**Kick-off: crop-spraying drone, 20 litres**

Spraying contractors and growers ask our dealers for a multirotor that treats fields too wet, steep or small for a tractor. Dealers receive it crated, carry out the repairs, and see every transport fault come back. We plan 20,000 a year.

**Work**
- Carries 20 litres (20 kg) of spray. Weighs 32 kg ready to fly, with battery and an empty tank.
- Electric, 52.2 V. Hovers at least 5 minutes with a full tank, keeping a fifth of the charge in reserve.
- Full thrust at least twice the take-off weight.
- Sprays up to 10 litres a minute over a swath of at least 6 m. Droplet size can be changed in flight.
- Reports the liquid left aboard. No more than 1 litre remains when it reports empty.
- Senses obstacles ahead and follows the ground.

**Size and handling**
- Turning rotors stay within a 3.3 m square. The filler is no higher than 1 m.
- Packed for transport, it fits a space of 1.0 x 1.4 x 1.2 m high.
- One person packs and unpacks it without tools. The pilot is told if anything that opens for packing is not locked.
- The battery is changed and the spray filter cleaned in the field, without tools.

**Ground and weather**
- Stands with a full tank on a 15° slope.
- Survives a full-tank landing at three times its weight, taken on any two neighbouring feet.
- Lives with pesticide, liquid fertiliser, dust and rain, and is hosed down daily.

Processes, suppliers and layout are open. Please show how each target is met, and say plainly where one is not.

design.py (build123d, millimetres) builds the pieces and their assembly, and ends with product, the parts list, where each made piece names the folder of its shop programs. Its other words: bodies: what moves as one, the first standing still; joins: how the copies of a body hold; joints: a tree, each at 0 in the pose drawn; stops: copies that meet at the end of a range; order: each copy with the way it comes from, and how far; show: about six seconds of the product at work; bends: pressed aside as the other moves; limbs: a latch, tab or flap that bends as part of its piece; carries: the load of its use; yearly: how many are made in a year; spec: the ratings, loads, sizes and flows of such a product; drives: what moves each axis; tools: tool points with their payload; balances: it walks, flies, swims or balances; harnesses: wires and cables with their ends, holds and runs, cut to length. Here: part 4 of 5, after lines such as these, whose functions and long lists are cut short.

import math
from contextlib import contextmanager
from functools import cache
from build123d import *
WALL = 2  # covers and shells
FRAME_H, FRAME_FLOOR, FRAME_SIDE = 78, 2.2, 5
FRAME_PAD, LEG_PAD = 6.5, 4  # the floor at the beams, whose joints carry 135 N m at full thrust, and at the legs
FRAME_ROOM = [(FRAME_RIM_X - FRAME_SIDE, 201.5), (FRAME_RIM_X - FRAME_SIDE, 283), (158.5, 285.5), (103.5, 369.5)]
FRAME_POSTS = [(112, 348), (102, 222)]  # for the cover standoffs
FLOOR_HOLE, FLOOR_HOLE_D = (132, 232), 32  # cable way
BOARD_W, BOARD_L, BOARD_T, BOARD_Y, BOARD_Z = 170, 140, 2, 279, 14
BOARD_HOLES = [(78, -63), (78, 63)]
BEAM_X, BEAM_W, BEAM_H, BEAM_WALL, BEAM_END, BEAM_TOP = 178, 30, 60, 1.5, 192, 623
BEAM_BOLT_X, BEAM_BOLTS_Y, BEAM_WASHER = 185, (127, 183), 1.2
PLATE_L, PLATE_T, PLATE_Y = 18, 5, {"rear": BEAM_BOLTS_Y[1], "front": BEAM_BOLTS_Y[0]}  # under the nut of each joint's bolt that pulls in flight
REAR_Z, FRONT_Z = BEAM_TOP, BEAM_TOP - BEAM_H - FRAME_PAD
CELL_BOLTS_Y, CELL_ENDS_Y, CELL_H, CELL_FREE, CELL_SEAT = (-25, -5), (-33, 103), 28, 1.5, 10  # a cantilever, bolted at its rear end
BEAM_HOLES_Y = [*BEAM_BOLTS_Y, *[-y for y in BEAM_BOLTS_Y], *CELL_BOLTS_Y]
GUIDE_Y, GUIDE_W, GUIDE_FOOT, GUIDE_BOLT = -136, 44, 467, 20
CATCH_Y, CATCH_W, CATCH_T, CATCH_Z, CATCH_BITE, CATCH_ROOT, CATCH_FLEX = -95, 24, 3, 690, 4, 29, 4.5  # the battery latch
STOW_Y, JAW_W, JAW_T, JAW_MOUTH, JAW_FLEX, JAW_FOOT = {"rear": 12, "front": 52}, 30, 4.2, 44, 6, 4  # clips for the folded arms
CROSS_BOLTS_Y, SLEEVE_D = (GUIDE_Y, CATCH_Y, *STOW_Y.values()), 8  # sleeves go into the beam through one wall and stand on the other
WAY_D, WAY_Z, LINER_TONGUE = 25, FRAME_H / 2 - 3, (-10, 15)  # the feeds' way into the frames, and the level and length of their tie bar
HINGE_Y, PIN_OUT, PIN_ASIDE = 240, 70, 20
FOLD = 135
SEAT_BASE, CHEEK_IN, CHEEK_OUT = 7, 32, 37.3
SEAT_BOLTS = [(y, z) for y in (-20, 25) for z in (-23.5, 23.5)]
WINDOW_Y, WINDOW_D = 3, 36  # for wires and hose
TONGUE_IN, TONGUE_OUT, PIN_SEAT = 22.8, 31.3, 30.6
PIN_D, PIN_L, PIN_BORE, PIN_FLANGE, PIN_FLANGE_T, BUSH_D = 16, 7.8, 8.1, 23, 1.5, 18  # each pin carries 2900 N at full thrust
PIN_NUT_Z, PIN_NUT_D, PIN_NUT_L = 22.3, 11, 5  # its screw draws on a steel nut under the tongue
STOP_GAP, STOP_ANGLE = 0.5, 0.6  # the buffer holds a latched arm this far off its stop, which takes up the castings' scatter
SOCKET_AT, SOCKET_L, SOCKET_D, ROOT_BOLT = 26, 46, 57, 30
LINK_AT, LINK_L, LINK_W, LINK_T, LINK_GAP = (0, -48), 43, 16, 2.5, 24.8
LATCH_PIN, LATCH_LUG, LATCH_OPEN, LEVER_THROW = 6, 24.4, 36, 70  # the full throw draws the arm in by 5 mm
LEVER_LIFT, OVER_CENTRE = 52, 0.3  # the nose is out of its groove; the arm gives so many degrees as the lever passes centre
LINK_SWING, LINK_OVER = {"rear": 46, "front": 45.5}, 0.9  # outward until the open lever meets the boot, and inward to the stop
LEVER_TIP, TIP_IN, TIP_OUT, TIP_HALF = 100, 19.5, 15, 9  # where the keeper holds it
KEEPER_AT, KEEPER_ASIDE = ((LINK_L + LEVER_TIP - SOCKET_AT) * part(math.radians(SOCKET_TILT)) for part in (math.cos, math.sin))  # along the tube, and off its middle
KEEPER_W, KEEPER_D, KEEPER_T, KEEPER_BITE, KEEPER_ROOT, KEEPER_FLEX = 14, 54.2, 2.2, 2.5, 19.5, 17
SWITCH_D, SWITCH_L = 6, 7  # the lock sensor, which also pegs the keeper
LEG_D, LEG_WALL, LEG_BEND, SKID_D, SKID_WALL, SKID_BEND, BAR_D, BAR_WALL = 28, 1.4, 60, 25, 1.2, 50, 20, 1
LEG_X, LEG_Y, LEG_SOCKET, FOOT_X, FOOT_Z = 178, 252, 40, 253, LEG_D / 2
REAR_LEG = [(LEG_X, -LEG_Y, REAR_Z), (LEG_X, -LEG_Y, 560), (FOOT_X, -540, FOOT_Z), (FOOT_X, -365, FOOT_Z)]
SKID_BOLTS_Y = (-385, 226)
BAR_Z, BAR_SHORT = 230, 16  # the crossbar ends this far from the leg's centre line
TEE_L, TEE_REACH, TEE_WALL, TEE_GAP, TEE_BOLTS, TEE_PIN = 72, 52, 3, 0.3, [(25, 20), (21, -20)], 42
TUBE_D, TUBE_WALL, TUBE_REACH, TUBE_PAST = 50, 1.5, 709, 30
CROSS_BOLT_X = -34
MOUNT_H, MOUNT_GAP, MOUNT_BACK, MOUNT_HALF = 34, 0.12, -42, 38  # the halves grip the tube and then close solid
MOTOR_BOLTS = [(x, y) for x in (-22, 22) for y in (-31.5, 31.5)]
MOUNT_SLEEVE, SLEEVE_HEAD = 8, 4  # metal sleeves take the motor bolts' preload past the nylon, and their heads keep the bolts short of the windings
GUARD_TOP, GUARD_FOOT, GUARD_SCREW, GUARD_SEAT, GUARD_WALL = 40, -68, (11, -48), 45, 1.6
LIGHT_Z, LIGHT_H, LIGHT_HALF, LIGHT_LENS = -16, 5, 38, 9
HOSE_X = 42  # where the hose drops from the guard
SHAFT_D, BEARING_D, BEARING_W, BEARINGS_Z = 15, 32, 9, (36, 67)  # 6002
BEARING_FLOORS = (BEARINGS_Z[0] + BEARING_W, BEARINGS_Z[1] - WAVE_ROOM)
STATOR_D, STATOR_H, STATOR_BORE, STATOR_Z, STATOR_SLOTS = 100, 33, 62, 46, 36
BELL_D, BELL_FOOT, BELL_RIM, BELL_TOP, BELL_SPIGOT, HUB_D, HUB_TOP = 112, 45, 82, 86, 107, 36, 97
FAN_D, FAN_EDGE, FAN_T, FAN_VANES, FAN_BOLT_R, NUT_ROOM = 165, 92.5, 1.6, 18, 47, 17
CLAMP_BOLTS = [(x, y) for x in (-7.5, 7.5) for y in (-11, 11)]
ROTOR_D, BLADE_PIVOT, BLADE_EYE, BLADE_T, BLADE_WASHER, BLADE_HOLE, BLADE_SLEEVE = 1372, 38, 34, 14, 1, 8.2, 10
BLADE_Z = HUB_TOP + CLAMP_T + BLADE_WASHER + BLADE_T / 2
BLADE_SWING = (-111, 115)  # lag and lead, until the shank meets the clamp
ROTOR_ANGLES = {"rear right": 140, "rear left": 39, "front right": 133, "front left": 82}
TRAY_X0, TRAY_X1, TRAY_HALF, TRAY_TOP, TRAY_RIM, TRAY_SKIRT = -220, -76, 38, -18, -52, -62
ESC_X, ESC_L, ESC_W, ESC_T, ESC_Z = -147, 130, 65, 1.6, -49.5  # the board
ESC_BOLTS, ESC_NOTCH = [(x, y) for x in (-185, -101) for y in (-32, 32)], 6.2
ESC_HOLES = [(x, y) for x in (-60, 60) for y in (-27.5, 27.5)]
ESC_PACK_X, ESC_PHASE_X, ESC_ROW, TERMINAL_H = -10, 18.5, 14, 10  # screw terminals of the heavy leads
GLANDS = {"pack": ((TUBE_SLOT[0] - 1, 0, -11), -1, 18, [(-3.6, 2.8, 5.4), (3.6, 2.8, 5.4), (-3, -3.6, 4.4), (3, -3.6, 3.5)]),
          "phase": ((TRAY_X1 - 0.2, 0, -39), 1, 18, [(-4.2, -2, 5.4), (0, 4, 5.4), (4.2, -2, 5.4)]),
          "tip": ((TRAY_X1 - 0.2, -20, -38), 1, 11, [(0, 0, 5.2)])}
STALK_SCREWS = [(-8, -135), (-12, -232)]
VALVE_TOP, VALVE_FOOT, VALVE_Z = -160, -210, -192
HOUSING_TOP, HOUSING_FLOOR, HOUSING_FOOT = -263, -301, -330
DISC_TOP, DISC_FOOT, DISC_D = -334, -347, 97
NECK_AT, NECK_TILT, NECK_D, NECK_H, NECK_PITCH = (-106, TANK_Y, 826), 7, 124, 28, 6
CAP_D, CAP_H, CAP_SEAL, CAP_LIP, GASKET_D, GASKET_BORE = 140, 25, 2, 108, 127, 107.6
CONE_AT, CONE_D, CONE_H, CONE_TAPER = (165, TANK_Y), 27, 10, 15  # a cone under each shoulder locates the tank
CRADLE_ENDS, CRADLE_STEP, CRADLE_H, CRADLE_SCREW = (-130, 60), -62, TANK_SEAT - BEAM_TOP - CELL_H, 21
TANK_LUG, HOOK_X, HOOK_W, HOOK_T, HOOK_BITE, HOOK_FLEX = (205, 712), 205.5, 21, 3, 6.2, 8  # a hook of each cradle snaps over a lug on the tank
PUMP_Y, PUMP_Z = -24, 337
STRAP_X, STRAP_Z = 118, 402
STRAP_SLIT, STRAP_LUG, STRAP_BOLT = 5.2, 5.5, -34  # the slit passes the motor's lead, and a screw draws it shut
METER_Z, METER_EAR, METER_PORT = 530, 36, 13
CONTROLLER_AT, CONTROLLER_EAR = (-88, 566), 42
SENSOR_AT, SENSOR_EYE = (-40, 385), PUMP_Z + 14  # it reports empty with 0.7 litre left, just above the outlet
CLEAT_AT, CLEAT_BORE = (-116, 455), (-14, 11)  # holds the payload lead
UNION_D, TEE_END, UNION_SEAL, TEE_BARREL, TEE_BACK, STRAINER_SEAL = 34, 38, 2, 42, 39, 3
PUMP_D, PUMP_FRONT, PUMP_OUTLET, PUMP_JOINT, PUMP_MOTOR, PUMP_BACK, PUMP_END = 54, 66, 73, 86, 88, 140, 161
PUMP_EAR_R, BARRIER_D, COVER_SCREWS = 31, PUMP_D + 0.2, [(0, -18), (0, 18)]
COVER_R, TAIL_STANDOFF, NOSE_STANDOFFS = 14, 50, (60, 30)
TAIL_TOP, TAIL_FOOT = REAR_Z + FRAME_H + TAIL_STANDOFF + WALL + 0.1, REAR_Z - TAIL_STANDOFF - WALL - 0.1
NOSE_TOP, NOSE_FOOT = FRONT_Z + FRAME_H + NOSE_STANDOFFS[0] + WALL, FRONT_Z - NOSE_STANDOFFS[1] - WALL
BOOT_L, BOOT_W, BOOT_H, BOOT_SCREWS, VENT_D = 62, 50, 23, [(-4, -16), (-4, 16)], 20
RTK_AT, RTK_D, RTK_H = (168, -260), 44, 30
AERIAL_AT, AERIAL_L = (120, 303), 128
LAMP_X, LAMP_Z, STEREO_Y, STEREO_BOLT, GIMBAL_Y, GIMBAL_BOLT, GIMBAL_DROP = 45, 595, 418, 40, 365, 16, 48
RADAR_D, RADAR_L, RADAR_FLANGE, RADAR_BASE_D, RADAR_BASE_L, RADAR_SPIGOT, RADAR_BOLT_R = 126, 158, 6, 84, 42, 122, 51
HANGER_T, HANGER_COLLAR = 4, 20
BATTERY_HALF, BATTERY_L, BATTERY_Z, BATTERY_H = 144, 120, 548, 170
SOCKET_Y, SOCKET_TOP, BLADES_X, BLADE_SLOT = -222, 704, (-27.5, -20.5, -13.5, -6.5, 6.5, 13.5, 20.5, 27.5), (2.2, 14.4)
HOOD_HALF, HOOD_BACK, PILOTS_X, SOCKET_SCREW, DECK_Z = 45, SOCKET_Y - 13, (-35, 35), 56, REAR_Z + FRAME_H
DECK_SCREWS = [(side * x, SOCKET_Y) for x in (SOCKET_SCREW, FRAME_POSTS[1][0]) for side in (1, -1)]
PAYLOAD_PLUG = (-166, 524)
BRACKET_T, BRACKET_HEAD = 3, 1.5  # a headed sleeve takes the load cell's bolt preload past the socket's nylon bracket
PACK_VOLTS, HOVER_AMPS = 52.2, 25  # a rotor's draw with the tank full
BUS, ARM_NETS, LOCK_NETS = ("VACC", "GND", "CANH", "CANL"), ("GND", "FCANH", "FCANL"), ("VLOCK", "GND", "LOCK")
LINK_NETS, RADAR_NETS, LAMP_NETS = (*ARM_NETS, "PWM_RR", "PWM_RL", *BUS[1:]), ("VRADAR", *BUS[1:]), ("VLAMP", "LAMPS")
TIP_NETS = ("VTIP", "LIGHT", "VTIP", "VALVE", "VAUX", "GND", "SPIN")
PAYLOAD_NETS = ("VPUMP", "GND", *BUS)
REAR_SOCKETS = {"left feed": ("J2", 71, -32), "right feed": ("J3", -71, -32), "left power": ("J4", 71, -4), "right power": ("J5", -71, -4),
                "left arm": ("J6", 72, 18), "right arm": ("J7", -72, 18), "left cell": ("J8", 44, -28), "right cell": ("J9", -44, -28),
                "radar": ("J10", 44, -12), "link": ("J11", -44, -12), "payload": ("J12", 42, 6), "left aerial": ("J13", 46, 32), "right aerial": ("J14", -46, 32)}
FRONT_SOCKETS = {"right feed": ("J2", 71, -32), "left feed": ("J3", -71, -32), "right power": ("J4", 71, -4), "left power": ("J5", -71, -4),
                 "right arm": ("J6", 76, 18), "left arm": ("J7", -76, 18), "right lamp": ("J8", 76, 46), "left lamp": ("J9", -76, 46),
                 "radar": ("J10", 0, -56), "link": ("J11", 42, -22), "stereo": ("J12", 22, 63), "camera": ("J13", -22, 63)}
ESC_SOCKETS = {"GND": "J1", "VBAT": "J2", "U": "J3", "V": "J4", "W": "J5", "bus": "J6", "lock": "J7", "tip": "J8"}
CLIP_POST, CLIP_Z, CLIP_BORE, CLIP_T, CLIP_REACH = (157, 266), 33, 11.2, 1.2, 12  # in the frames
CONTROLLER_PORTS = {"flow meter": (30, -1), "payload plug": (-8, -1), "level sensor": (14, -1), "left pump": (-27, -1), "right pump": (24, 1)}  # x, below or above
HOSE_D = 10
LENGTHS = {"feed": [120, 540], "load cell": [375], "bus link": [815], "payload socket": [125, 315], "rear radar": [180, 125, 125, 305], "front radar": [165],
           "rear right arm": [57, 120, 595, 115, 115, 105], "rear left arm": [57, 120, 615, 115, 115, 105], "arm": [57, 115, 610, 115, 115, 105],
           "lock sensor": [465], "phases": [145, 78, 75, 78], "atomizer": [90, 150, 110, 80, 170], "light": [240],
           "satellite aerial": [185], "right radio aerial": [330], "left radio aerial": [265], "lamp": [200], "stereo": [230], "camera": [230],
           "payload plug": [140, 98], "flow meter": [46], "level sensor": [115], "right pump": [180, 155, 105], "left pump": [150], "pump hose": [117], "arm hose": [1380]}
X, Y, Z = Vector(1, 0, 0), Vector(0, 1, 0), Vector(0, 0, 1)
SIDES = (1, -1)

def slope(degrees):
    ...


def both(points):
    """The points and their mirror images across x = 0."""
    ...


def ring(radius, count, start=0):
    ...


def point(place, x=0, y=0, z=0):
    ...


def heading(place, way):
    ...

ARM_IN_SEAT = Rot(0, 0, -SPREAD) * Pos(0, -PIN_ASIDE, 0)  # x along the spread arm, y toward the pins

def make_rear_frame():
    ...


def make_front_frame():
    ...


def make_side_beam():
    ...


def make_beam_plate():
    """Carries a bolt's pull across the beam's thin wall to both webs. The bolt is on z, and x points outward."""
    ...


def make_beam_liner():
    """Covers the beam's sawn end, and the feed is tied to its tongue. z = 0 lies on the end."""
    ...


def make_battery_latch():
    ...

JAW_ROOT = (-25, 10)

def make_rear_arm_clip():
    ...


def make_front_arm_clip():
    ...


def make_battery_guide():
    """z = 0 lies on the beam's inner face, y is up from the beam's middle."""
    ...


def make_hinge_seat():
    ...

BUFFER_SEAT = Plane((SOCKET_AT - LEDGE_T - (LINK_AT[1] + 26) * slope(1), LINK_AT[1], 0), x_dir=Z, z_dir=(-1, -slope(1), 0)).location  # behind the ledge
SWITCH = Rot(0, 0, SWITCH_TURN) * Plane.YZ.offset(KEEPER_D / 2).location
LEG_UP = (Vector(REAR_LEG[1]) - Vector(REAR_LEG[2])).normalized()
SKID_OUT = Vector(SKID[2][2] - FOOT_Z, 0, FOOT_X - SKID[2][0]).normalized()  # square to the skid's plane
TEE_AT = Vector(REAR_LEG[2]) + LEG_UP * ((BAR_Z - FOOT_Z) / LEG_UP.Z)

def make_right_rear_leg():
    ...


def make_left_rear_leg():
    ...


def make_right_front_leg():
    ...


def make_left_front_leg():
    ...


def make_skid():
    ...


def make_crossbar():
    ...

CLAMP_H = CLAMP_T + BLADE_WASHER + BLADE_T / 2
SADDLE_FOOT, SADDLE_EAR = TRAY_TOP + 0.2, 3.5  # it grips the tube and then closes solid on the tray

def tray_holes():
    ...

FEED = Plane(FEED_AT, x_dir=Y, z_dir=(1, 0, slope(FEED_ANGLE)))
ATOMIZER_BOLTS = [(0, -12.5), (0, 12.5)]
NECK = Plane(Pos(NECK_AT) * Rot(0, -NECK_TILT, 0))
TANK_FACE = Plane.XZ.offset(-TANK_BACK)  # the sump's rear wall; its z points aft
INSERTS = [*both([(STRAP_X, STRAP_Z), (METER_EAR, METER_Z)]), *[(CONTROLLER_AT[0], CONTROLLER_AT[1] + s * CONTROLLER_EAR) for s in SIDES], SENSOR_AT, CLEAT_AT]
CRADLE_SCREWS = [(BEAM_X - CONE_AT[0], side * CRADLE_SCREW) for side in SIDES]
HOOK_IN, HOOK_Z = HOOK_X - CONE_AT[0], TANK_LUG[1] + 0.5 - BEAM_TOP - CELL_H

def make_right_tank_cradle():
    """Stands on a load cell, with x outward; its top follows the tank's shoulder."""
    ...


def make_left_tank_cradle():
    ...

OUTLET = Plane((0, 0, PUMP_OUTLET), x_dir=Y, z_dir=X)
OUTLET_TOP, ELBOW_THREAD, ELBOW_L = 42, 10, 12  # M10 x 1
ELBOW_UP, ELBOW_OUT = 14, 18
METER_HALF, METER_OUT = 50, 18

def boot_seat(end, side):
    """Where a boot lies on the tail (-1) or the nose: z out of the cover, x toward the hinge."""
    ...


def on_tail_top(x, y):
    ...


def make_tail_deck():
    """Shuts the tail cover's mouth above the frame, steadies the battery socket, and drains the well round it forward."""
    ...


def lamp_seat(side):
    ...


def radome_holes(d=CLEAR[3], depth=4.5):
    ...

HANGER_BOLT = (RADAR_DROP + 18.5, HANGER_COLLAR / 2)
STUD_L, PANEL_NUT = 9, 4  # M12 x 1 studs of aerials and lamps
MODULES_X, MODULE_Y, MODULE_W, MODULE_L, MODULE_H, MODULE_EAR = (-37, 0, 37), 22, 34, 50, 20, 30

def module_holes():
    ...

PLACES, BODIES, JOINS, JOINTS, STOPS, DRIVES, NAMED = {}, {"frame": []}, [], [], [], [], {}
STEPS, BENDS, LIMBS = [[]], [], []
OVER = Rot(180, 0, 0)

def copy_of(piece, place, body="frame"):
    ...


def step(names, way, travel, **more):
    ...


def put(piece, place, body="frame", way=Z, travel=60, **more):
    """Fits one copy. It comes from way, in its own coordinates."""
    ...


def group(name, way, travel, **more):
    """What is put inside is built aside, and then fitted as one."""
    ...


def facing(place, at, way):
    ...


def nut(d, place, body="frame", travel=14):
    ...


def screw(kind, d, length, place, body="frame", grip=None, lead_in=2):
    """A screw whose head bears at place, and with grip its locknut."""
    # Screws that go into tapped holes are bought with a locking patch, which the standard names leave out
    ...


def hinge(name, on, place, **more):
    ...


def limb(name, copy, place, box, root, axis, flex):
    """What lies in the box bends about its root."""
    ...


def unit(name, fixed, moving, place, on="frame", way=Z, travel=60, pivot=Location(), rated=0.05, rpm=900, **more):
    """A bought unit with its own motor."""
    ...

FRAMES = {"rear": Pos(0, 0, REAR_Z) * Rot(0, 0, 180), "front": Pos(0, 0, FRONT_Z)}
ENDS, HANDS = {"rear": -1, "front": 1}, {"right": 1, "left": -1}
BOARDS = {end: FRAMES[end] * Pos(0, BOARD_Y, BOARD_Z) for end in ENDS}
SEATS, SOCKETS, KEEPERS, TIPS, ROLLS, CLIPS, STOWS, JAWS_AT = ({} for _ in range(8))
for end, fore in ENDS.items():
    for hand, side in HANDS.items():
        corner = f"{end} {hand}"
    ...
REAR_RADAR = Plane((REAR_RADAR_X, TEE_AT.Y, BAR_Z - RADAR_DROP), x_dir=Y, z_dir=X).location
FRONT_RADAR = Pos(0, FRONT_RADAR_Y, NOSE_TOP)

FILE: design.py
PUMPS = {hand: Plane((0, PUMP_Y, PUMP_Z), x_dir=Z, z_dir=X * side).location for hand, side in HANDS.items()}
PLUG = Plane((PAYLOAD_PLUG[0], CELL_BOLTS_Y[0] - 32, PAYLOAD_PLUG[1]), z_dir=Y).location


def rotor_turn(corner):
    """The blades' angle from the arm."""
    along = heading(TIPS[corner], X)
    return ROTOR_ANGLES[corner] - math.degrees(math.atan2(along.Y, along.X))


def ready_to_fold(corner):
    """Latch open, and both blades laid back along the arm."""
    turn = (180 - rotor_turn(corner)) % 180 - 90
    first = 90 if math.sin(math.radians(rotor_turn(corner) + turn)) > 0 else -90
    return {f"{corner} rotor": round(turn), f"{corner} blade 1": first, f"{corner} blade 2": -first, f"{corner} keeper": KEEPER_FLEX,
            f"{corner} lever": -LEVER_LIFT, f"{corner} link": -LATCH_OPEN, f"{corner} jaw upper": JAW_FLEX, f"{corner} jaw lower": JAW_FLEX}


def fit_end_frame(end):
    frame = put(f"{end.title()} frame", FRAMES[end])
    for side in SIDES:
        JOINS.append([put("Feed bush", facing(FRAMES[end], (side * BEAM_X, FRAME_ROOM[0][1] + 1.5, WAY_Z), Y), travel=12), frame, "press"])


def fit_frame():
    fit_end_frame("rear")
    for hand, side in HANDS.items():
        with group(f"{hand} beam", Y, 60):
            place = Pos(side * BEAM_X, 0, BEAM_TOP - BEAM_H / 2) * Rot(0, 90 - 90 * side, 0)
            beam = put("Side beam", place)
            sleeves = [("Crush sleeve", place * Pos(BEAM_BOLT_X - BEAM_X, y, BEAM_WALL - BEAM_H / 2)) for y in BEAM_HOLES_Y]
            sleeves += [("Guide sleeve", facing(place, (BEAM_WALL - BEAM_W / 2, y, up * GUIDE_BOLT), X)) for y in CROSS_BOLTS_Y for up in SIDES]
            JOINS.extend([put(sleeve, seat), beam, "glue"] for sleeve, seat in sleeves)
            NAMED[hand, "liner"] = put("Beam liner", Plane(point(place, y=-BEAM_END), x_dir=X, z_dir=-Y).location, travel=10)
            JOINS.append([NAMED[hand, "liner"], beam, "glue"])
    with group("front frame", Y, 90):
        fit_end_frame("front")
    for end, face in (("rear", Pos(0, 0, FRAME_PAD)), ("front", OVER)):
        for x, y in both([(BEAM_BOLT_X, y) for y in BEAM_BOLTS_Y]):
            bolt, plated = FRAMES[end] * Pos(x, y) * face, y == PLATE_Y[end]
            put("Beam washer", bolt, travel=80)
            if plated:
                put("Beam plate", bolt * Plane((0, 0, -BEAM_H - FRAME_PAD), x_dir=X * x, z_dir=-Z).location, travel=14)
            screw("Cap", 5, 80 if plated else 75, bolt * Pos(0, 0, BEAM_WASHER), grip=BEAM_H + FRAME_PAD + BEAM_WASHER + PLATE_T * plated)
        for x, y in both([FLOOR_HOLE]):
            put("Cable grommet", FRAMES[end] * Pos(x, y), way=-Z, travel=45)
    for corner, seat in SEATS.items():
        NAMED[corner, "seat"] = put("Hinge seat", seat, way=X)
        for y, z in SEAT_BOLTS:
            screw("Cap", 6, 20, facing(seat, (SEAT_BASE - PIN_OUT, y, z), X), grip=SEAT_BASE + FRAME_SIDE)
        for side in SIDES:
            JOINS.append([put("Hinge bush", facing(seat, (0, 0, side * CHEEK_OUT), Z * side), travel=12), NAMED[corner, "seat"], "press"])
    for hand, side in HANDS.items():
        guide = Plane((side * (BEAM_X - BEAM_W / 2), GUIDE_Y, BEAM_TOP - BEAM_H / 2), x_dir=Y * -side, z_dir=X * -side).location
        NAMED[hand, "guide"] = put("Battery guide", guide)
        for y in (-GUIDE_BOLT, GUIDE_BOLT):
            screw("Button", 5, 40, guide * Pos(0, y, 3), grip=BEAM_W + 3, lead_in=25)
        for end in ENDS:
            fit_arm_clip(end, hand)
        NAMED[hand, "cell"] = put("Load cell", Pos(side * BEAM_X, 0, BEAM_TOP))
        if side < 0:
            bracket = Pos(-BEAM_BOLT_X, CELL_BOLTS_Y[0], BEAM_TOP - BEAM_H)
            put("Payload socket", bracket, way=-Z)
            put("Socket sleeve", bracket * Pos(0, 0, -BRACKET_T) * OVER, travel=14)
        for y in CELL_BOLTS_Y:
            sleeved = side < 0 and y == CELL_BOLTS_Y[0]
            screw("Cap", 5, 90 if sleeved else 80, Pos(side * BEAM_BOLT_X, y, BEAM_TOP + CELL_SEAT), grip=BEAM_H + CELL_SEAT + (BRACKET_T + BRACKET_HEAD) * sleeved)
        cradle = Pos(side * CONE_AT[0], CONE_AT[1], BEAM_TOP + CELL_H)
        NAMED[hand, "cradle"] = put(f"{hand.title()} tank cradle", cradle)
        for x, y in CRADLE_SCREWS:
            screw("Button", 4, 10, cradle * Pos(side * x, y, 3.5))
        limb(f"{hand} tank hook", NAMED[hand, "cradle"], cradle, ((side * HOOK_IN - 8, -HOOK_W, CRADLE_H + 1), (side * HOOK_IN + 8, HOOK_W, HOOK_Z + 25)),
             (side * (HOOK_IN + HOOK_T / 2), 0, CRADLE_H + 1), Y * side, HOOK_FLEX)
    catch = Plane((BEAM_X - BEAM_W / 2, CATCH_Y, BEAM_TOP - BEAM_H / 2), x_dir=-X, z_dir=Y).location
    limb("battery latch", put("Battery latch", catch, way=X), catch, ((-10, CATCH_ROOT, -CATCH_W), (12, 150, CATCH_W)), (CATCH_T / 2, CATCH_ROOT, 0), Z, CATCH_FLEX)
    for y in (-GUIDE_BOLT, GUIDE_BOLT):
        screw("Button", 5, 45, facing(catch, (CATCH_T, y, 0), X), grip=BEAM_W + CATCH_T, lead_in=25)


def fit_arm_clip(end, hand):
    corner, side, (x, y) = f"{end} {hand}", HANDS[hand], JAWS_AT[end]
    clip = NAMED[corner, "stow"] = put(f"{end.title()} arm clip", STOWS[corner], way=X)
    for up, jaw in zip(SIDES, ("upper", "lower")):
        head = Plane((side * (BEAM_X - BEAM_W / 2), STOW_Y[end], BEAM_TOP - BEAM_H / 2 + up * GUIDE_BOLT), x_dir=Y, z_dir=X * -side).location
        put("Locknut M5", head * Pos(0, 0, -BEAM_W - JAW_FOOT) * OVER, way=X, travel=JAW_W)
        screw("Button", 5, 45, head, lead_in=25)
        low, high = sorted((y + up * JAW_ROOT[1], y + up * 35))
        limb(f"{corner} jaw {jaw}", clip, STOWS[corner], ((x - 32, low, -JAW_W), (x + 30, high, JAW_W)), (x + JAW_ROOT[0], y + up * JAW_ROOT[1], 0), Z * up, JAW_FLEX)


def fit_radar(name, place, travel=60):
    base, _ = unit(name, "Radar base", "Radar array", place, travel=travel)
    put("Radome", place, travel=RADAR_L)
    for h in radome_holes():
        screw("Button", 3, 10, facing(place, h["at"], -Vector(h["along"])))
    return base


def fit_landing_gear():
    for hand, side in HANDS.items():
        with group(f"{hand} landing loop", -Z, 60):
            lean = math.degrees(math.asin(SKID_OUT.Z))
            put("Skid", Pos(side * FOOT_X, 0, FOOT_Z) * Rot(0, (1 - side) * lean, 0) * Pos(-FOOT_X, 0, -FOOT_Z))
            for end, fore in ENDS.items():
                put(f"{hand.title()} {end} leg", Location(), way=Y * fore)
            for y in SKID_BOLTS_Y:
                screw("Button", 4, 35, facing(Location(), (side * FOOT_X, y, FOOT_Z), (side * SKID_OUT.X, 0, SKID_OUT.Z)) * Pos(0, 0, LEG_D / 2), grip=LEG_D)
        boss = LEG_D + 9 - LEG_SOCKET * slope(1)
        for frame in FRAMES.values():
            across = side * heading(frame, X).X
            screw("Cap", 5, 45, facing(frame, (across * LEG_X, LEG_Y + boss / 2, -LEG_SOCKET / 2), Y), grip=boss)
    square = X.cross(LEG_UP).normalized()
    with group("crossbar", square, 200):
        bar = put("Crossbar", Plane((0, TEE_AT.Y, BAR_Z), x_dir=X, z_dir=square).location)
        JOINS.append([put("Ring hanger", REAR_RADAR * Pos(0, 0, -HANGER_T), way=-Z, travel=160), bar, "clamp"])
        fit_radar("rear radar", REAR_RADAR)
        far = REAR_RADAR * Pos(0, 0, RADAR_L + HANGER_T) * Rot(0, 180, 0)
        JOINS.append([put("End hanger", far, way=-Z, travel=160), bar, "clamp"])
        for x, y in ring(RADAR_BOLT_R, 4, 45):
            screw("Button", 4, 10, REAR_RADAR * Pos(x, y, -HANGER_T) * OVER)
        screw("Tapping", 3.5, 13, far * OVER)
        for hanger in (REAR_RADAR * Pos(0, 0, -HANGER_T), far):
            screw("Cap", 4, 16, facing(hanger, (5, *HANGER_BOLT), X), grip=10)
    for side in SIDES:
        tee = Plane((side * TEE_AT.X, TEE_AT.Y, BAR_Z), x_dir=X * -side, z_dir=square * -side).location
        for half, way in (("Tee half A", Z), ("Tee half B", -Z)):
            put(half, tee, way=way, travel=25)
        for x, y in TEE_BOLTS:
            screw("Button", 4, 14, tee * Pos(x, y, TEE_GAP + TEE_WALL), grip=2 * (TEE_GAP + TEE_WALL))
        screw("Button", 4, 35, tee * Pos(TEE_PIN, 0, BAR_D / 2 + TEE_WALL), grip=BAR_D + 2 * TEE_WALL)


def fit_boards():
    with group("power board", Z, 100):
        board = put("Power board", BOARDS["rear"])
        JOINS.append([put("Battery socket", Pos(0, SOCKET_Y, REAR_Z + BOARD_Z + BOARD_T)), board, "solder"])
    with group("front board", Z, 100):
        put("Front board", BOARDS["front"])
        for x, module in zip(MODULES_X, ("Radio module", "Avionics module", "Spray module")):
            put(module, BOARDS["front"] * Pos(x, MODULE_Y, BOARD_T))
        for x, y in module_holes():
            screw("Button", 3, 8, BOARDS["front"] * Pos(x, y, 0) * OVER)
    for end, board in BOARDS.items():
        for x, y in both(BOARD_HOLES):
            NAMED[end, "board screw"] = screw("Button", 3, 8, board * Pos(x, y, BOARD_T))


def fit_motor(corner, arm, tip):
    rotor = f"{corner} rotor"
    with group(f"{corner} motor", heading(tip, Z), 60):
        base = put("Motor base", tip, arm)
        stator = NAMED[corner, "stator"] = put("Stator", tip, arm)
        JOINS.append([stator, base, "glue"])
        for z, way in zip(BEARINGS_Z, (-Z, Z)):
            rings = [copy_of("Bearing outer", tip * Pos(0, 0, z), arm), copy_of("Bearing inner", tip * Pos(0, 0, z), rotor)]
            step(rings, heading(tip, way), 30)
            if z == BEARINGS_Z[0]:  # the end screw clamps the inner rings through it, not through the balls
                put("Bearing spacer", tip * Pos(0, 0, z + BEARING_W), rotor, travel=40)
                put("Wave spring", tip * Pos(0, 0, BEARING_FLOORS[1]), arm, travel=30)
                JOINS.append([rings[0], base, "press"])
            JOINS.append([rings[1], f"Motor shaft-{len(PLACES['Motor base'])}", "press"])
        with group(f"{corner} bell", heading(tip, Z), 70):
            bell = put("Motor bell", tip * Rot(0, 0, rotor_turn(corner)), rotor)
            magnets = put("Magnet ring", tip, rotor, -Z)
            JOINS.extend([[magnets, bell, "glue"], [put("Motor shaft", tip, rotor, travel=70), bell, "press"]])
        put("Shaft washer", tip * Pos(0, 0, BEARINGS_Z[0]) * OVER, rotor)
        screw("Button", 6, 12, tip * Pos(0, 0, BEARINGS_Z[0] - 1.6) * OVER, rotor)
    hinge(rotor, arm, tip)
    DRIVES.append({"joint": rotor, "by": [stator, magnets], "rated": 9, "peak": 18, "speed": 6 * 2500})


def fit_controller(corner, arm, tip):
    put("Controller saddle", tip, arm)
    with group(f"{corner} tray", heading(tip, -Z), 60):
        tray = put("Controller tray", tip, arm)
        for grommet, way in (("Pack", -X), ("Phase", X), ("Atomizer" if "rear" in corner else "Light", X)):
            JOINS.append([put(f"{grommet} grommet", tip, arm, way, 10), tray, "press"])
        for h in tray_holes()[len(GLANDS):]:
            screw("Button", 3, 5, facing(tip, h["at"], -Vector(h["along"])), arm)
    with group(f"{corner} controller", heading(tip, -Z), 40):
        case = put("Controller case", tip, arm)
        JOINS.extend([put(piece, place, arm), case, "glue"] for piece, place in (("Thermal pad", tip), ("Controller gasket", tip * Pos(0, 0, TRAY_RIM))))
        NAMED[corner, "board"] = put("Controller board", tip * Pos(ESC_X, 0, ESC_Z), arm)
        for x, y in ESC_HOLES:
            screw("Button", 3, 6, tip * Pos(ESC_X + x, y, ESC_Z + ESC_T), arm)
    for x, y in ESC_BOLTS:
        screw("Button", 4, 45, tip * Pos(x, y, SADDLE_FOOT + SADDLE_EAR), arm)


def fit_atomizer(corner, arm, tip):
    spinner = f"{corner} disc"
    with group(f"{corner} atomizer", heading(tip, Y), 70):
        put("Right stalk", tip, arm)
        valve = NAMED[corner, "valve"] = put("Spray valve", tip, arm, Y)
        with group(f"{corner} atomizer head", heading(tip, Y), 70):
            housing = put("Atomizer housing", tip, arm)
            unit(spinner, "Atomizer motor", "Atomizer rotor", tip, arm, travel=100, rated=0.08, rpm=12000)
            for x, y in ATOMIZER_BOLTS:
                screw("Button", 3, 8, tip * Pos(x, y, HOUSING_FLOOR - WALL) * OVER, arm)
            nipple = put("Feed nipple", tip * FEED.location, arm, travel=15)
            put("Atomizer disc", tip, spinner, -Z)
            nut(5, tip * Pos(0, 0, DISC_TOP - 6) * OVER, spinner)
        put("Left stalk", tip, arm, Y)
        for x, z in STALK_SCREWS:
            screw("Button", 4, 12, facing(tip, (x, 3, z), Y), arm, grip=6)
        hose = put("Feed hose", tip, arm, in_place="threaded")  # bent by hand and pushed onto both barbs
    JOINS.extend([[nipple, housing, "snap"], [hose, nipple, "press"], [hose, valve, "press"]])


def fit_arm(corner):
    arm, seat, tip = f"{corner} arm", SEATS[corner], TIPS[corner]
    end, hand = corner.split()
    with group(arm, heading(seat * ARM_IN_SEAT, X), 60):
        tube = NAMED[corner, "tube"] = put("Rear arm tube" if end == "rear" else f"{hand.title()} front arm tube", tip, arm)
        keeper = put("Lever keeper", KEEPERS[corner], arm, Z * -HANDS[hand], KEEPER_AT + KEEPER_W)
        NAMED[corner, "lock"] = put("Lock sensor", KEEPERS[corner] * SWITCH, arm, travel=SWITCH_L + 1)
        JOINS.extend([[keeper, tube, "glue"], [NAMED[corner, "lock"], keeper, "glue"]])
        root = NAMED[corner, "root"] = put(f"{hand.title()} arm root", SOCKETS[corner], arm, -X)
        JOINS.append([root, tube, "glue"])
        for side in SIDES:
            JOINS.append([put("Hinge nut", facing(seat, (0, 0, side * PIN_NUT_Z), Z * -side), arm, path=[list(heading(seat, Z * -side * 8)), list(heading(seat * ARM_IN_SEAT, Y * 30))]), root, "press"])
        buffer = put("Latch buffer", seat * ARM_IN_SEAT * BUFFER_SEAT, arm, travel=40)
        screw("Cap", 5, 65, tip * Rot(-ROLLS[corner], 0, 0) * Pos(ROOT_BOLT - TUBE_REACH, 0, SOCKET_D / 2), arm, grip=SOCKET_D)
        for half in (tip, tip * OVER):
            put("Motor mount", half, arm)
        fit_motor(corner, arm, tip)
        for x, y in MOTOR_BOLTS:
            put("Motor sleeve", tip * Pos(x, y, -MOUNT_H) * OVER, arm, travel=2 * MOUNT_H + 2)
            screw("Cap", 5, 80, tip * Pos(x, y, -MOUNT_H - SLEEVE_HEAD) * OVER, arm)
        fit_controller(corner, arm, tip)
        NAMED[corner, "guard"] = put("Right guard", tip, arm, -Y, 90)
        NAMED[corner, "light"] = put("Arm light", tip, arm, Y)
        if end == "rear":
            fit_atomizer(corner, arm, tip)
        put("Left guard", tip, arm, Y, 90)
        screw("Cap", 5, 100, facing(tip, (CROSS_BOLT_X, -GUARD_SEAT, 0), -Y), arm, grip=2 * GUARD_SEAT)
        screw("Button", 4, 12, facing(tip, (GUARD_SCREW[0], -3, GUARD_SCREW[1]), -Y), arm, grip=6)
    for side in SIDES:
        tongue = facing(seat, (0, 0, side * PIN_SEAT), Z * side)
        put("Hinge pin", tongue, arm, travel=25)
        NAMED[corner, "pin"] = screw("Button", 8, 20, tongue * Pos(0, 0, PIN_L + PIN_FLANGE_T), arm)
    across = HANDS[hand] * ENDS[end]
    CLIPS[corner] = FRAMES[end] * Pos(across * CLIP_POST[0], CLIP_POST[1], CLIP_Z) * Rot(0, 0, -30 * across)
    NAMED[corner, "clip"] = put("Cable clip", CLIPS[corner])
    screw("Button", 4, 10, CLIPS[corner] * Pos(0, 0, 2 * CLIP_T))
    link, lever, latch = f"{corner} link", f"{corner} lever", seat * ARM_IN_SEAT * Pos(*LINK_AT, 0)
    with group(lever, X, 0, path=[list(heading(latch, way)) for way in (X * 3, Y * -40)]):
        handle = put("Latch lever", latch * Pos(LINK_L, 0, 0), lever)
        JOINS.append([put("Latch magnet", latch * Pos(LINK_L, 0, 0) * Pos(LEVER_TIP, (TIP_IN + TIP_OUT) / 2) * Rot(90, 0, 0), lever, travel=35), handle, "glue"])  # for the lock sensor
    for face in (latch, latch * OVER):
        plate = put("Latch link", face * Pos(0, 0, LINK_GAP / 2), link, travel=35)
    for x in (0, LINK_L):
        foot = latch * Pos(x, 0, -LINK_GAP / 2 - LINK_T)
        NAMED[corner, x] = put("Latch pin", foot, link, travel=45)
        nut(5, foot * OVER, link)
    BENDS.append([buffer, NAMED[corner, 0]])
    first = ready_to_fold(f"front {hand}") | {f"front {hand} arm": FOLD} if end == "rear" else {}
    limb(f"{corner} keeper", keeper, KEEPERS[corner], ((KEEPER_ROOT, KEEPER_ASIDE + TIP_HALF - KEEPER_BITE - 0.3, -KEEPER_W), (50, 35, KEEPER_W)),
         (KEEPER_ROOT, (KEEPER_D - KEEPER_T) / 2, 0), Z, KEEPER_FLEX)
    # The latch holds a spread arm, and a clip on the side beam a folded one
    hinge(arm, "frame", seat, range=[-STOP_ANGLE, FOLD], after=first | ready_to_fold(corner), holds_by=[handle, root])
    hinge(link, "frame", latch, range=[-LINK_SWING[end], LINK_OVER], after={f"{corner} keeper": KEEPER_FLEX, lever: -LEVER_LIFT}, holds_by="hand")
    hinge(lever, link, latch * Pos(LINK_L, 0, 0), range=[-LEVER_THROW, 0], after={f"{corner} keeper": KEEPER_FLEX, arm: -OVER_CENTRE}, holds_by=[handle, keeper])
    STOPS.extend([{"joint": arm, "at": -STOP_ANGLE, "between": [root, NAMED[corner, "seat"]]}, {"joint": lever, "at": 0, "between": [handle, tube]},
                  {"joint": link, "at": LINK_OVER, "between": [plate, root]}, {"joint": arm, "at": FOLD, "between": [tube, NAMED[corner, "stow"]]}])


SPIN = {"front right": 1, "rear left": 1, "front left": -1, "rear right": -1}  # 1 is anticlockwise from above


def fit_rotor(corner):
    rotor, hub = f"{corner} rotor", TIPS[corner] * Rot(0, 0, rotor_turn(corner))
    put("Fan disc", hub, rotor)
    for x, y in ring(FAN_BOLT_R, 6, 30):
        screw("Button", 3, 5, hub * Pos(x, y, BELL_TOP + FAN_T), rotor)
    top = HUB_TOP + 2 * CLAMP_H
    with group(f"{corner} propeller", heading(hub, Z), 40):
        put("Blade clamp", hub * Pos(0, 0, HUB_TOP), rotor)
        for k in (1, 2):
            blade, eye = f"{corner} blade {k}", hub * Rot(0, 0, 180 * (k - 1)) * Pos(BLADE_PIVOT, 0, BLADE_Z)
            put("Blade sleeve", eye * Pos(0, 0, -BLADE_T / 2 - BLADE_WASHER), rotor)  # 0.2 short, so that the nut sets the friction
            washer = put("Blade washer", eye * Pos(0, 0, -BLADE_T / 2 - BLADE_WASHER), rotor)
            with group(blade, heading(eye, Z), 20):
                core, skin = (put(f"{piece} {'CCW' if SPIN[corner] > 0 else 'CW'}", eye, blade) for piece in ("Blade core", "Blade"))
            JOINS.append([skin, core, "overmould"])
            hinge(blade, rotor, eye, range=sorted(SPIN[corner] * end for end in BLADE_SWING), holds_by=[washer, skin])
            put("Blade washer", eye * Pos(0, 0, BLADE_T / 2), rotor)
        put("Blade clamp", hub * Pos(0, 0, top) * OVER, rotor, -Z)
        for x, y in ring(BLADE_PIVOT, 2):
            screw("Button", 8, 40, hub * Pos(x, y, top), rotor, grip=2 * CLAMP_H)
    for x, y in CLAMP_BOLTS:
        screw("Button", 4, 35, hub * Pos(x, y, top), rotor)


def fit_boots(end):
    for hand, side in HANDS.items():
        seat = boot_seat(ENDS[end], side)
        put("Bay vent", seat)
        put("Boot", seat)
        for x, y in BOOT_SCREWS:
            screw("Tapping", 3.5, 13, seat * Pos(x, y, -WALL) * OVER)


def fit_on_stud(piece, place):
    NAMED[math.copysign(1, point(place).X), piece] = put(piece, place, travel=20)
    put("Panel nut", place * Pos(0, 0, -WALL) * OVER, travel=10)

def fit_covers():
    outer = both(FRAME_POSTS[:1])
    for end, spots, up, down in (("rear", outer, TAIL_STANDOFF, TAIL_STANDOFF), ("front", both(FRAME_POSTS), *NOSE_STANDOFFS)):
        for x, y in spots:
            put(f"Standoff {up}", FRAMES[end] * Pos(x, y, FRAME_H), travel=12)
        for x, y in outer:
            put(f"Standoff {down}", FRAMES[end] * Pos(x, y, 0) * OVER, travel=12)
    put("Tail deck", Location())
    for x, y in DECK_SCREWS:
        screw("Button", 4, 10, Pos(x, y, DECK_Z + WALL))
    with group("lower nose", -Z, 130):
        put("Lower nose", Location())
        fit_boots("front")
        for side in SIDES:
            fit_on_stud("Lamp", lamp_seat(side))
            fit_on_stud("Radio aerial", Pos(side * AERIAL_AT[0], AERIAL_AT[1], NOSE_FOOT) * OVER)
        put("Stereo camera", Pos(0, STEREO_Y, NOSE_FOOT), way=-Z)
        unit("camera tilt", "Camera mount", "Pilot camera", Pos(0, GIMBAL_Y, NOSE_FOOT), way=-Z, pivot=Pos(0, 0, -GIMBAL_DROP) * Rot(0, 90, 0), rpm=15, range=[-90, 0])
        for x, y in both([(STEREO_BOLT, STEREO_Y), (GIMBAL_BOLT, GIMBAL_Y)]):
            screw("Button", 4, 10, Pos(x, y, NOSE_FOOT + WALL))
    with group("upper nose", Z, 80):
        put("Upper nose", Location())
        fit_radar("front radar", FRONT_RADAR)
        for x, y in ring(RADAR_BOLT_R, 4, 45):
            screw("Button", 4, 10, FRONT_RADAR * Pos(x, y, -WALL) * OVER)
    with group("tail cover", -Y, 200):
        put("Tail cover", Location())
        fit_boots("rear")
        for x, y in both([RTK_AT]):
            fit_on_stud("Satellite aerial", on_tail_top(x, y))
    for x, y in outer:
        for place in (Pos(x, -y, TAIL_TOP + 0.05), Pos(x, -y, TAIL_FOOT - 0.05) * OVER, Pos(x, y, NOSE_FOOT) * OVER):
            screw("Button", 4, 10, place)
    for x, y in both(FRAME_POSTS):
        screw("Button", 4, 10, Pos(x, y, NOSE_TOP))


def fit_pump(hand):
    pump, place = f"{hand} pump", PUMPS[hand]
    put("Pump collar", place, travel=20)
    put("Union seal", place * Pos(0, 0, TEE_END), travel=20)
    with group(pump, heading(place, Z), 30):
        thrust_ring = put("Thrust ring", place)
        JOINS.append([put("Pump housing", place, way=-Z, travel=30), thrust_ring, "overmould"])  # injected round it, not slid on
        put("Pump seal", place * Pos(0, 0, PUMP_JOINT - 0.6))
        with group(f"{hand} impeller", heading(place, Z), 30):
            inserts = [put(piece, place, pump, travel=20) for piece in ("Impeller bush", "Impeller magnet")]
            impeller = put("Impeller", place, pump, -Z, 30)  # injected round them, not slid on
        put("Pump barrier", place)
        unit(pump, "Pump motor", "Pump rotor", place, rated=0.08, rpm=9000)  # rotor and impeller, coupled by magnets through the barrier, are one body
        for x, y in ring(PUMP_EAR_R, 4, 45):
            screw("Cap", 3, 20, place * Pos(x, y, PUMP_OUTLET) * OVER)
        strap = Plane((HANDS[hand] * STRAP_X, PUMP_Y, PUMP_Z), x_dir=Y, z_dir=X).location
        JOINS.append([put("Pump strap", strap, way=Z * HANDS[hand]), NAMED[pump][0], "clamp"])
        screw("Button", 4, 20, facing(strap, (-STRAP_LUG, STRAP_BOLT, 0), -X), grip=2 * STRAP_LUG)
        put("Pump cover", place)
        for x, y in COVER_SCREWS:
            screw("Button", 3, 8, place * Pos(x, y, PUMP_BACK + WALL))
        NAMED[hand, "elbow"] = put("Pump elbow", place * OUTLET.location * Pos(0, 0, OUTLET_TOP), travel=15)
    JOINS.extend([impeller, insert, "overmould"] for insert in inserts)


def fit_tank():
    wall, tee = TANK_FACE.location, Plane((0, PUMP_Y, PUMP_Z), x_dir=X, z_dir=-Y).location
    with group("tank", Z, 450):
        tank = put("Tank", NECK.location)
        for x, z in INSERTS:
            JOINS.append([put("Tank insert", wall * Pos(x, z, 0), travel=12), tank, "weld"])
        grommet = put("Sump grommet", wall * Pos(0, PUMP_Z, 0), travel=15)
        put("Level sensor", wall * Pos(*SENSOR_AT, 0))
        with group("pumps", -Y, 60):
            JOINS.append([put("Sump tee", tee), grommet, "press"])
            put("Strainer", tee, travel=70)
            put("Strainer seal", tee * Pos(0, 0, TEE_BACK))
            put("Strainer cap", tee, travel=20)
            for hand in HANDS:
                fit_pump(hand)
        put("Flow meter", wall * Pos(0, METER_Z, 0))
        put("Tank controller", wall * Pos(*CONTROLLER_AT, 0))
        put("Cable cleat", wall * Pos(*CLEAT_AT, 0))
        for x, z in INSERTS:
            NAMED["tank screw"] = screw("Button", 4, 8, wall * Pos(x, z, 3))
    JOINS.extend([tank, NAMED[hand, "cradle"], "snap"] for hand in HANDS)
    with group("cap", NECK.z_dir, 24, lead=NECK_PITCH, at=list(NECK.origin)):
        cap = put("Tank cap", NECK.location, "cap")
        gasket = put("Cap gasket", NECK.location * Pos(0, 0, NECK_H), "cap", -Z)  # flexed past the lugs, which keep it in
        JOINS.extend([[gasket, cap, "press"], [put("Breather", NECK.location * Pos(0, 0, NECK_H + CAP_SEAL), "cap"), cap, "press"]])  # buttoned in
    JOINTS.append({"name": "cap", "type": "screw", "on": "frame", "moves": "cap", "at": list(NECK.origin), "axis": list(NECK.z_dir), "pitch": NECK_PITCH,
                   "range": [0, 1440], "comes_out": True, "holds_by": [gasket, tank]})
    plug = [copy_of("Payload plug", PLUG), copy_of("Plug ring", PLUG)]
    step(plug, Y, 15)
    JOINS.append([plug[0], "Payload socket-1", "press"])  # and locked by its ring


fit_frame()
fit_landing_gear()
fit_boards()
for corner in SEATS:
    fit_arm(corner)
fit_covers()
fit_tank()
for corner in SEATS:
    fit_rotor(corner)
put("Battery", Pos(0, GUIDE_Y, BATTERY_Z), "battery", travel=220)
JOINTS.append({"name": "battery", "type": "slide", "on": "frame", "moves": "battery", "at": [0, GUIDE_Y, BATTERY_Z], "axis": [0, 0, 1], "range": [0, 220], "comes_out": True,
               "after": {"battery latch": CATCH_FLEX}, "holds_by": "hand"})  # latched when seated, and lifted out by its handle
STOPS.append({"joint": "battery", "at": 0, "between": ["Battery-1", "Battery guide-1"]})


# ---------------------------------------------------------------- wiring
# VBAT, 52.2 V (58.8 V full) from the pack, which switches and protects its own output; there is no wired stop, the remote stops the motors.
#   Each board clamps it below 97 V, and all that stands on it is rated 100 V.
#   100 A in hover, up to 370 A for seconds: battery socket, power board, XT90 plugs and AWG10 pairs to the rear arms and, through the beams, to the front board and arms.
#   Rotor motors: a six-transistor bridge on each controller board, no brake, which finds the rotor from the phases' currents and voltages; three AWG10 leads.
#   Pumps: 5 A fuse, payload plug, tank controller, a three-core lead each.
#   Each controller board has three fuses: 1 A for its own converter, 5 A for the atomizer, and 0.5 A for arm light and spray valve, each behind a transistor.
# VRADAR, VLAMP and VACC, each 12 V 1.25 A from a fused, short-proof converter of its own: a radar; the switched lamps; cameras, sensors and spray module.
# VFLIGHT, 12 V from another such converter on every board, never leaves the board: gate drivers, avionics and radio modules, and the +3V3 regulators.
# The flight CAN bus joins the avionics and radio modules, satellite receivers and rotor controllers, each of which also has its own PWM throttle line.
#   A second bus serves battery, radars, load cells, spray module and tank. Each lock sensor reports through its arm's controller.
HARNESSES, WORLD = [], Location()
COLOURS = {**dict.fromkeys(("VACC", "VRADAR", "VLAMP", "VBAT", "VTIP"), "red"), "FCANH": "yellow", "FCANL": "green", "VAUX": "orange",
           "VPUMP": "orange", "GND": "black", "CANH": "yellow", "CANL": "green", "U": "black", "V": "red", "W": "blue"}
BUS_CABLE = "4x0.14 screened robot cable"


def via(place, *points):
    return [list(point(place, *p)) for p in points]


def socket(end, name, **more):
    return {"board": "Power board-1" if end == "rear" else "Front board-1", "ref": (REAR_SOCKETS if end == "rear" else FRONT_SOCKETS)[name][0], "keyed": "label", **more}


def lead(copy, place, at, out, by="lead", **more):
    return {"on": copy, "by": by, "at": list(point(place, *at)), "out": list(heading(place, out).normalized()), **more}


def hold(place, at, along, **more):
    return {"at": list(point(place, *at)), "along": list(heading(place, along).normalized()), **more}


def wires(nets, size, amps, first="a", second="b", pin=1):
    return [[net, f"{first}.{pin + k}", f"{second}.{k + 1}", f"{size} {COLOURS.get(net, 'white')}", amps] for k, net in enumerate(nets)]


def cable(kind, d, nets=(), amps=0, first="a", second="b"):
    cores = [[net, str(k), str(k), COLOURS.get(net, "white"), 0.05 if "CAN" in net else amps] for k, net in enumerate(nets, 1)]
    return [{"kind": kind, "d": d, "from": first, "to": second, **({"cores": cores} if cores else {})}]


def harness(name, after, ends, *runs, holds=None, **conductors):
    """ends: a pair, named a and b, or several by name. A run is its ends, holds and points in turn, or (these, a cover)."""
    lengths, laid = iter(LENGTHS[next(kind for kind in LENGTHS if name.endswith(kind))]), []
    for run in runs:
        way, cover = run if isinstance(run, tuple) else (run, None)
        way = [item for stop in way[:-1] for item in ([stop, next(lengths)] if isinstance(stop, str) else [stop])] + way[-1:]
        laid.append({"via": way, "cover": cover} if cover else way)
    HARNESSES.append({"name": name, "after": after, "ends": ends if isinstance(ends, dict) else dict(zip("ab", ends)), "holds": holds or {}, "runs": laid, **conductors})


def through_hinge(corner, level):
    """From the frame's window, between the hinge pins, past the root's bolt and along the tube. level is 1 for the upper of two runs."""
    z = 6 * level * round(heading(SEATS[corner], Z).Z)
    return [*via(SEATS[corner], (-PIN_OUT, WINDOW_Y, z), (-20, 0, z)), *via(SOCKETS[corner], (-4, 10, z), (ROOT_BOLT, 12, z)), *via(TIPS[corner], (-450, 0, 10 * level))]


def wire_frame():
    after = NAMED["front", "board screw"]
    for hand, side in HANDS.items():
        def on_side(*points):
            return [[side * x, y, z] for x, y, z in points]

        harness(f"{hand} feed", after, (socket("rear", f"{hand} feed"), socket("front", f"{hand} feed")),
                (["a", *on_side((134, -235, 624), (150, -228, 596)), "tie", *on_side((172, GUIDE_Y, 589), (172, 0, 589), (174, 183, 589), (174, 205, 589), (164, 228, 584), (140, 246, 578)), "b"],
                 "braid"), holds={"tie": hold(WORLD, (side * (BEAM_X - 4), -BEAM_END - 9, BEAM_TOP - BEAM_H / 2 + LINER_TONGUE[0] + 6), Y, tie=NAMED[hand, "liner"])},
                wires=wires(("GND", "VBAT"), "AWG10 silicone", HOVER_AMPS))
        harness(f"{hand} load cell", after, (lead(NAMED[hand, "cell"], WORLD, (side * 184, CELL_ENDS_Y[0], 638), -Y), socket("rear", f"{hand} cell")),
                ["a", *on_side((188, -120, 640), (180, -199, 653), (160, -222, 660), (105, -240, 690), (55, -250, 685)), "b"], cables=cable(BUS_CABLE, 4.4, BUS, 0.05))
    harness("bus link", after, (socket("rear", "link"), socket("front", "link")),
            (["a", [60, -258, 680], [120, -234, 660], [128, -226, 622], [150, -212, 606], [172, -185, 602], [177, 199, 599], [150, 228, 603], [60, 252, 620], "b"], "braid"),
            wires=wires(LINK_NETS, "AWG26", 0.05))
    harness("payload socket", after, (lead("Payload socket-1", WORLD, (PAYLOAD_PLUG[0] - 14, -74, PAYLOAD_PLUG[1]), -X - Y), socket("rear", "payload")),
            ["a", [-196, -112, 532], "tape", [-185, -210, 585], [-135, -226, 605], [-126, -230, 640], [-100, -252, 695], [-55, -280, 695], "b"],
            holds={"tape": hold(WORLD, (-BEAM_X - BEAM_W / 2 - 3.5, -172, 574), (0, -1, 0.5), by="tape", on="Side beam-2")}, cables=cable("6x0.5 cable", 6.8, PAYLOAD_NETS, 3))
    beside = LEG_UP.cross(X).normalized() * (LEG_D / 2 + 2.3)
    spots = [Vector(REAR_LEG[2]) + LEG_UP * up + beside for up in (330, 450, 570)]
    ties = {f"tie {k}": hold(WORLD, (-p.X, p.Y, p.Z), (-LEG_UP.X, LEG_UP.Y, LEG_UP.Z), tie="Left rear leg-1") for k, p in enumerate(spots, 1)}
    harness("rear radar", after, (lead(NAMED["rear radar"][0], REAR_RADAR, (0, 32, -RADAR_BASE_L), -Z), socket("rear", "radar")),
            ["a", [-180, -410, 205], *ties, [-140, -240, 590], [-127, -239, 630], [-100, -262, 682], [-55, -268, 685], "b"], holds=ties, cables=cable(BUS_CABLE, 4.4, RADAR_NETS, 1))


def wire_arm(corner):
    (end, hand), tip, tray, hung = corner.split(), TIPS[corner], f"@{corner} tray", NAMED[corner, "pin"]
    side = HANDS[hand] * ENDS[end]

    def on_board(name, **more):
        return {"board": NAMED[corner, "board"], "ref": ESC_SOCKETS[name], "fitted_in_place": True, **more}

    def lugs(nets, x, out):
        tops = [(ESC_X + x, (k - (len(nets) - 1) / 2) * ESC_ROW, ESC_Z + ESC_T + TERMINAL_H) for k in range(len(nets))]
        return {net: lead(NAMED[corner, "board"], tip, top, out, "ring M4", ref=ESC_SOCKETS[net], row=list(heading(tip, Z))) for net, top in zip(nets, tops)}

    def through(kind, k):
        """A grommet's hole, from inboard to outboard."""
        (x, y, z), _, _, ways = GLANDS[kind]
        return via(tip, *[(x + along, y + ways[k][0], z + ways[k][1]) for along in (-5, 5)])

    ends = {"a": socket(end, f"{hand} power", after=hung), "c": socket(end, f"{hand} arm", after=hung), "d": on_board("bus"), **lugs(("GND", "VBAT"), ESC_PACK_X, -X)}
    holds = {"clip": hold(CLIPS[corner], (0, -CLIP_REACH, CLIP_BORE / 2 + CLIP_T), X * side, by=NAMED[corner, "clip"]),
             "fork": hold(tip, (-265, 0, -17.5), X, by="glue", on=NAMED[corner, "tube"])}
    harness(f"{corner} arm", tray, ends, ["a", "clip"], ["c", *via(FRAMES[end], (side * 100, 284, 60)), "clip"], (["clip", *through_hinge(corner, -1), "fork"], "braid"),
            *[["fork", *through("pack", k), to] for k, to in enumerate(("GND", "VBAT", "d"))], holds=holds,
            wires=[wire for k, net in enumerate(("GND", "VBAT"), 1) for wire in wires([net], "AWG10 silicone", HOVER_AMPS, second=net, pin=k)],
            cables=cable(BUS_CABLE, 4.4, (*ARM_NETS, f"PWM_{end[0]}{hand[0]}>PWM".upper()), 0.05, "c", "d"))
    harness(f"{corner} lock sensor", tray, (lead(NAMED[corner, "lock"], KEEPERS[corner] * SWITCH, (0, 0, -SWITCH_L), -Z), on_board("lock")),
            (["a", *via(tip, (-450, 14, -4), (-265, 11, -16)), *through("pack", 3), "b"], "shrink"), wires=wires(LOCK_NETS, "AWG26", 0.01))
    ends = {"a": lead(NAMED[corner, "stator"], tip, (0, 41, STATOR_Z - 2.5), -Z, row=list(heading(tip, X)), pitch=5.4), **lugs("UVW", ESC_PHASE_X, X)}
    harness(f"{corner} phases", tray, ends, ["a", *via(tip, (-1, 47, 0), (-8, 46, -24), (-24, 26, -42)), "fork"],
            *[[net, *through("phase", k), "fork"] for k, net in enumerate("UVW")], holds={"fork": hold(tip, (-46, 5, -40), (-1, -0.4, 0))},
            wires=[wire for k, net in enumerate("UVW", 1) for wire in wires([net], "AWG10 silicone", 32, second=net, pin=k)])
    ends = {"a": on_board("tip"), "light": lead(NAMED[corner, "light"], tip, (60, -9, LIGHT_Z), -X)}
    out, to_light = ["a", *through("tip", 0)], [*via(tip, (-22, -45, -20), (20, -45, -18), (45, -20, LIGHT_Z)), "light"]
    leads = wires(TIP_NETS[:2], "AWG26", 0.02, second="light")
    if end == "front":
        harness(f"{corner} light", tray, ends, (out + to_light, "shrink"), wires=leads)
        return
    ends |= {"valve": lead(NAMED[corner, "valve"], tip, (12, 0, VALVE_Z + 12), Z), "disc": lead(NAMED[f"{corner} disc"][0], tip, (6, 0, HOUSING_FLOOR + 40), Z)}
    harness(f"{corner} atomizer", tray, ends, ([*out, "fork"], "shrink"), (["fork", *to_light], "shrink"), (["fork", *via(tip, (-20, -4, -48)), "stalk"], "shrink"), ["stalk", "valve"],
            ["stalk", *via(tip, (6, 0, -135), (-9, 0, -192), (4, 0, -232)), "disc"], holds={"fork": hold(tip, (-56, -19, -38), X), "stalk": hold(tip, (4, 0, -105), -Z)},
            wires=leads + wires(TIP_NETS[2:4], "AWG26", 0.06, second="valve", pin=3) + wires(TIP_NETS[4:], "AWG22", 1.9, second="disc", pin=5))


def wire_covers():
    after = f"Standoff {NOSE_STANDOFFS[1]}-2"
    for hand, side in HANDS.items():
        harness(f"{hand} satellite aerial", after, (lead(NAMED[side, "Satellite aerial"], on_tail_top(side * RTK_AT[0], RTK_AT[1]), (0, 0, -STUD_L), -Z),
                                                    socket("rear", f"{hand} aerial", exit=[0, 1, 0])),
                ["a", [side * 130, -290, 700], [side * 70, -295, 662], "b"], cables=cable("coax RG178", 1.8))
        radio = lead("Radio module-1", BOARDS["front"], (MODULES_X[0] + side * 10, MODULE_Y + 15, BOARD_T + MODULE_H), Z, "U.FL", exit=[0, -1, 0], row=[1, 0, 0])
        harness(f"{hand} radio aerial", after, (lead(NAMED[side, "Radio aerial"], WORLD, (side * AERIAL_AT[0], AERIAL_AT[1], NOSE_FOOT + STUD_L), Z), radio),
                ["a", [side * 126, 270, 552], [side * 131, 230, 558], [side * 118, 234, 598], [side * 50 - 20, 245, 604], "b"], cables=cable("coax RG178", 1.8))
        harness(f"{hand} lamp", after, (lead(NAMED[side, "Lamp"], lamp_seat(side), (0, 0, -STUD_L), -Z), socket("front", f"{hand} lamp")),
                (["a", [side * 62, 372, 647], [side * 76, 330, 620], "b"], "twisted"), wires=wires(LAMP_NETS, "AWG26", 0.35))
    for name, copy, y, x, pair in (("stereo", "Stereo camera-1", STEREO_Y, 22, "DEPTH"), ("camera", "Camera mount-1", GIMBAL_Y, -22, "VIDEO")):
        harness(name, after, (lead(copy, WORLD, (0, y, NOSE_FOOT), Z), socket("front", name)),
                (["a", [x / 2, 392, 575], [x, 372, 647], [x, 344, 620], "b"], "twisted"), wires=wires((*BUS[:2], f"{pair}_P", f"{pair}_N"), "AWG26", 0.3))
    harness("front radar", after, (lead(NAMED["front radar"][0], FRONT_RADAR, (0, -RADAR_BASE_D / 2, -25), -Y), socket("front", "radar")),
            ["a", [0, 240, 655], "b"], cables=cable(BUS_CABLE, 4.4, RADAR_NETS, 1))


def wire_tank():
    after, wall, hose = NAMED["tank screw"], TANK_FACE.location, cable("grey PU hose, 7 bore", HOSE_D)

    def port(name, by="lead", **more):
        x, up = CONTROLLER_PORTS[name]
        return lead("Tank controller-1", wall * Pos(*CONTROLLER_AT, 0), (x, 32 * up, 12), Y * up, by, **more)

    harness("payload plug", after, (lead("Payload socket-1", PLUG, (0, 0, 76), Z, "M23 6", drawn="Payload plug-1"), port("payload plug")),
            ["a", [-163, 48, 500], [-163, 18, 466], "cleat", "b"],
            holds={"cleat": hold(wall * Pos(*CLEAT_AT, 0), (CLEAT_BORE[0], 0, CLEAT_BORE[1]), X, by="Cable cleat-1")}, cables=cable("6x0.5 cable", 6.8, PAYLOAD_NETS, 3))
    harness("flow meter", after, (lead("Flow meter-1", wall, (-29, METER_Z - 24, 14), -X), port("flow meter")), ["a", "b"], cables=cable("4x0.14 cable", 3.7, BUS, 0.1))
    harness("level sensor", after, (lead("Level sensor-1", wall, (SENSOR_AT[0], SENSOR_AT[1] + 18, 5), Y), port("level sensor", "M8 4")), ["a", "b"],
            cables=cable("3x0.14 cable", 3.5, (*BUS[:2], "EMPTY"), 0.02))
    tapes = {f"tape {k}": hold(wall, (x, z, 2.4), along, by="tape", on="Tank-1") for k, (x, z, along) in enumerate(((112, 530, (-0.3, 1, 0)), (20, 642, (-1, 0.4, 0))), 1)}
    for hand, side in HANDS.items():
        corner, outlet, holds = f"rear {hand}", PUMPS[hand] * OUTLET.location * Pos(0, 0, OUTLET_TOP), tapes if side > 0 else {}
        harness(f"{hand} pump", after, (lead(NAMED[f"{hand} pump"][0], PUMPS[hand], (PUMP_D / 2, 0, PUMP_BACK - 6), X), port(f"{hand} pump", "M8 3", keyed="label")),
                ["a", *holds, "b"], holds=holds, cables=cable("3x0.34 cable", 4.6, "UVW", 2))
        inlet, exit_ = (lead("Flow meter-1", wall, (side * METER_PORT, METER_Z + up * METER_HALF, METER_OUT), Y * up, "fitting") for up in (-1, 1))
        harness(f"{hand} pump hose", after, (lead(NAMED[hand, "elbow"], outlet, (0, -ELBOW_OUT, ELBOW_UP), -Y, "fitting"), inlet), ["a", "b"], cables=hose)
        over_beam = [[side * x, y, z] for x, y, z in ((60, -26, 632), (135, -48, 640), (172, -95, 645), (175, -199, 662))]
        harness(f"{hand} arm hose", "@tank", (exit_, lead(NAMED[corner, "valve"], TIPS[corner], (HOSE_X, 0, VALVE_TOP), Z, "fitting")),
                ["a", *over_beam, *through_hinge(corner, 1), *via(TIPS[corner], (CROSS_BOLT_X, 0, 14), (25, 0, 0), (HOSE_X, 0, -60)), "b"], cables=hose)


wire_frame()
for corner in SEATS:
    wire_arm(corner)
wire_covers()
wire_tank()


if __name__ == "__main__":
    assembly = Compound(children=[
        *[place * make_rear_frame() for place in PLACES["Rear frame"]],  # Rear frame
        *[place * make_side_beam() for place in PLACES["Side beam"]],  # Side beam
        *[place * make_beam_plate() for place in PLACES["Beam plate"]],  # Beam plate
        *[place * make_front_frame() for place in PLACES["Front frame"]],  # Front frame
        *[place * make_hinge_seat() for place in PLACES["Hinge seat"]],  # Hinge seat
        *[place * make_battery_guide() for place in PLACES["Battery guide"]],  # Battery guide
        *[place * make_right_tank_cradle() for place in PLACES["Right tank cradle"]],  # Right tank cradle
        *[place * make_left_tank_cradle() for place in PLACES["Left tank cradle"]],  # Left tank cradle
        *[place * make_beam_liner() for place in PLACES["Beam liner"]],  # Beam liner
        *[place * make_battery_latch() for place in PLACES["Battery latch"]],  # Battery latch
        *[place * make_rear_arm_clip() for place in PLACES["Rear arm clip"]],  # Rear arm clip
        *[place * make_front_arm_clip() for place in PLACES["Front arm clip"]],  # Front arm clip
        *[place * make_tail_deck() for place in PLACES["Tail deck"]],  # Tail deck
        *[place * make_skid() for place in PLACES["Skid"]],  # Skid
        *[place * make_right_rear_leg() for place in PLACES["Right rear leg"]],  # Right rear leg
        *[place * make_right_front_leg() for place in PLACES["Right front leg"]],  # Right front leg
        *[place * make_left_rear_leg() for place in PLACES["Left rear leg"]],  # Left rear leg
        *[place * make_left_front_leg() for place in PLACES["Left front leg"]],  # Left front leg
        *[place * make_crossbar() for place in PLACES["Crossbar"]],  # Crossbar
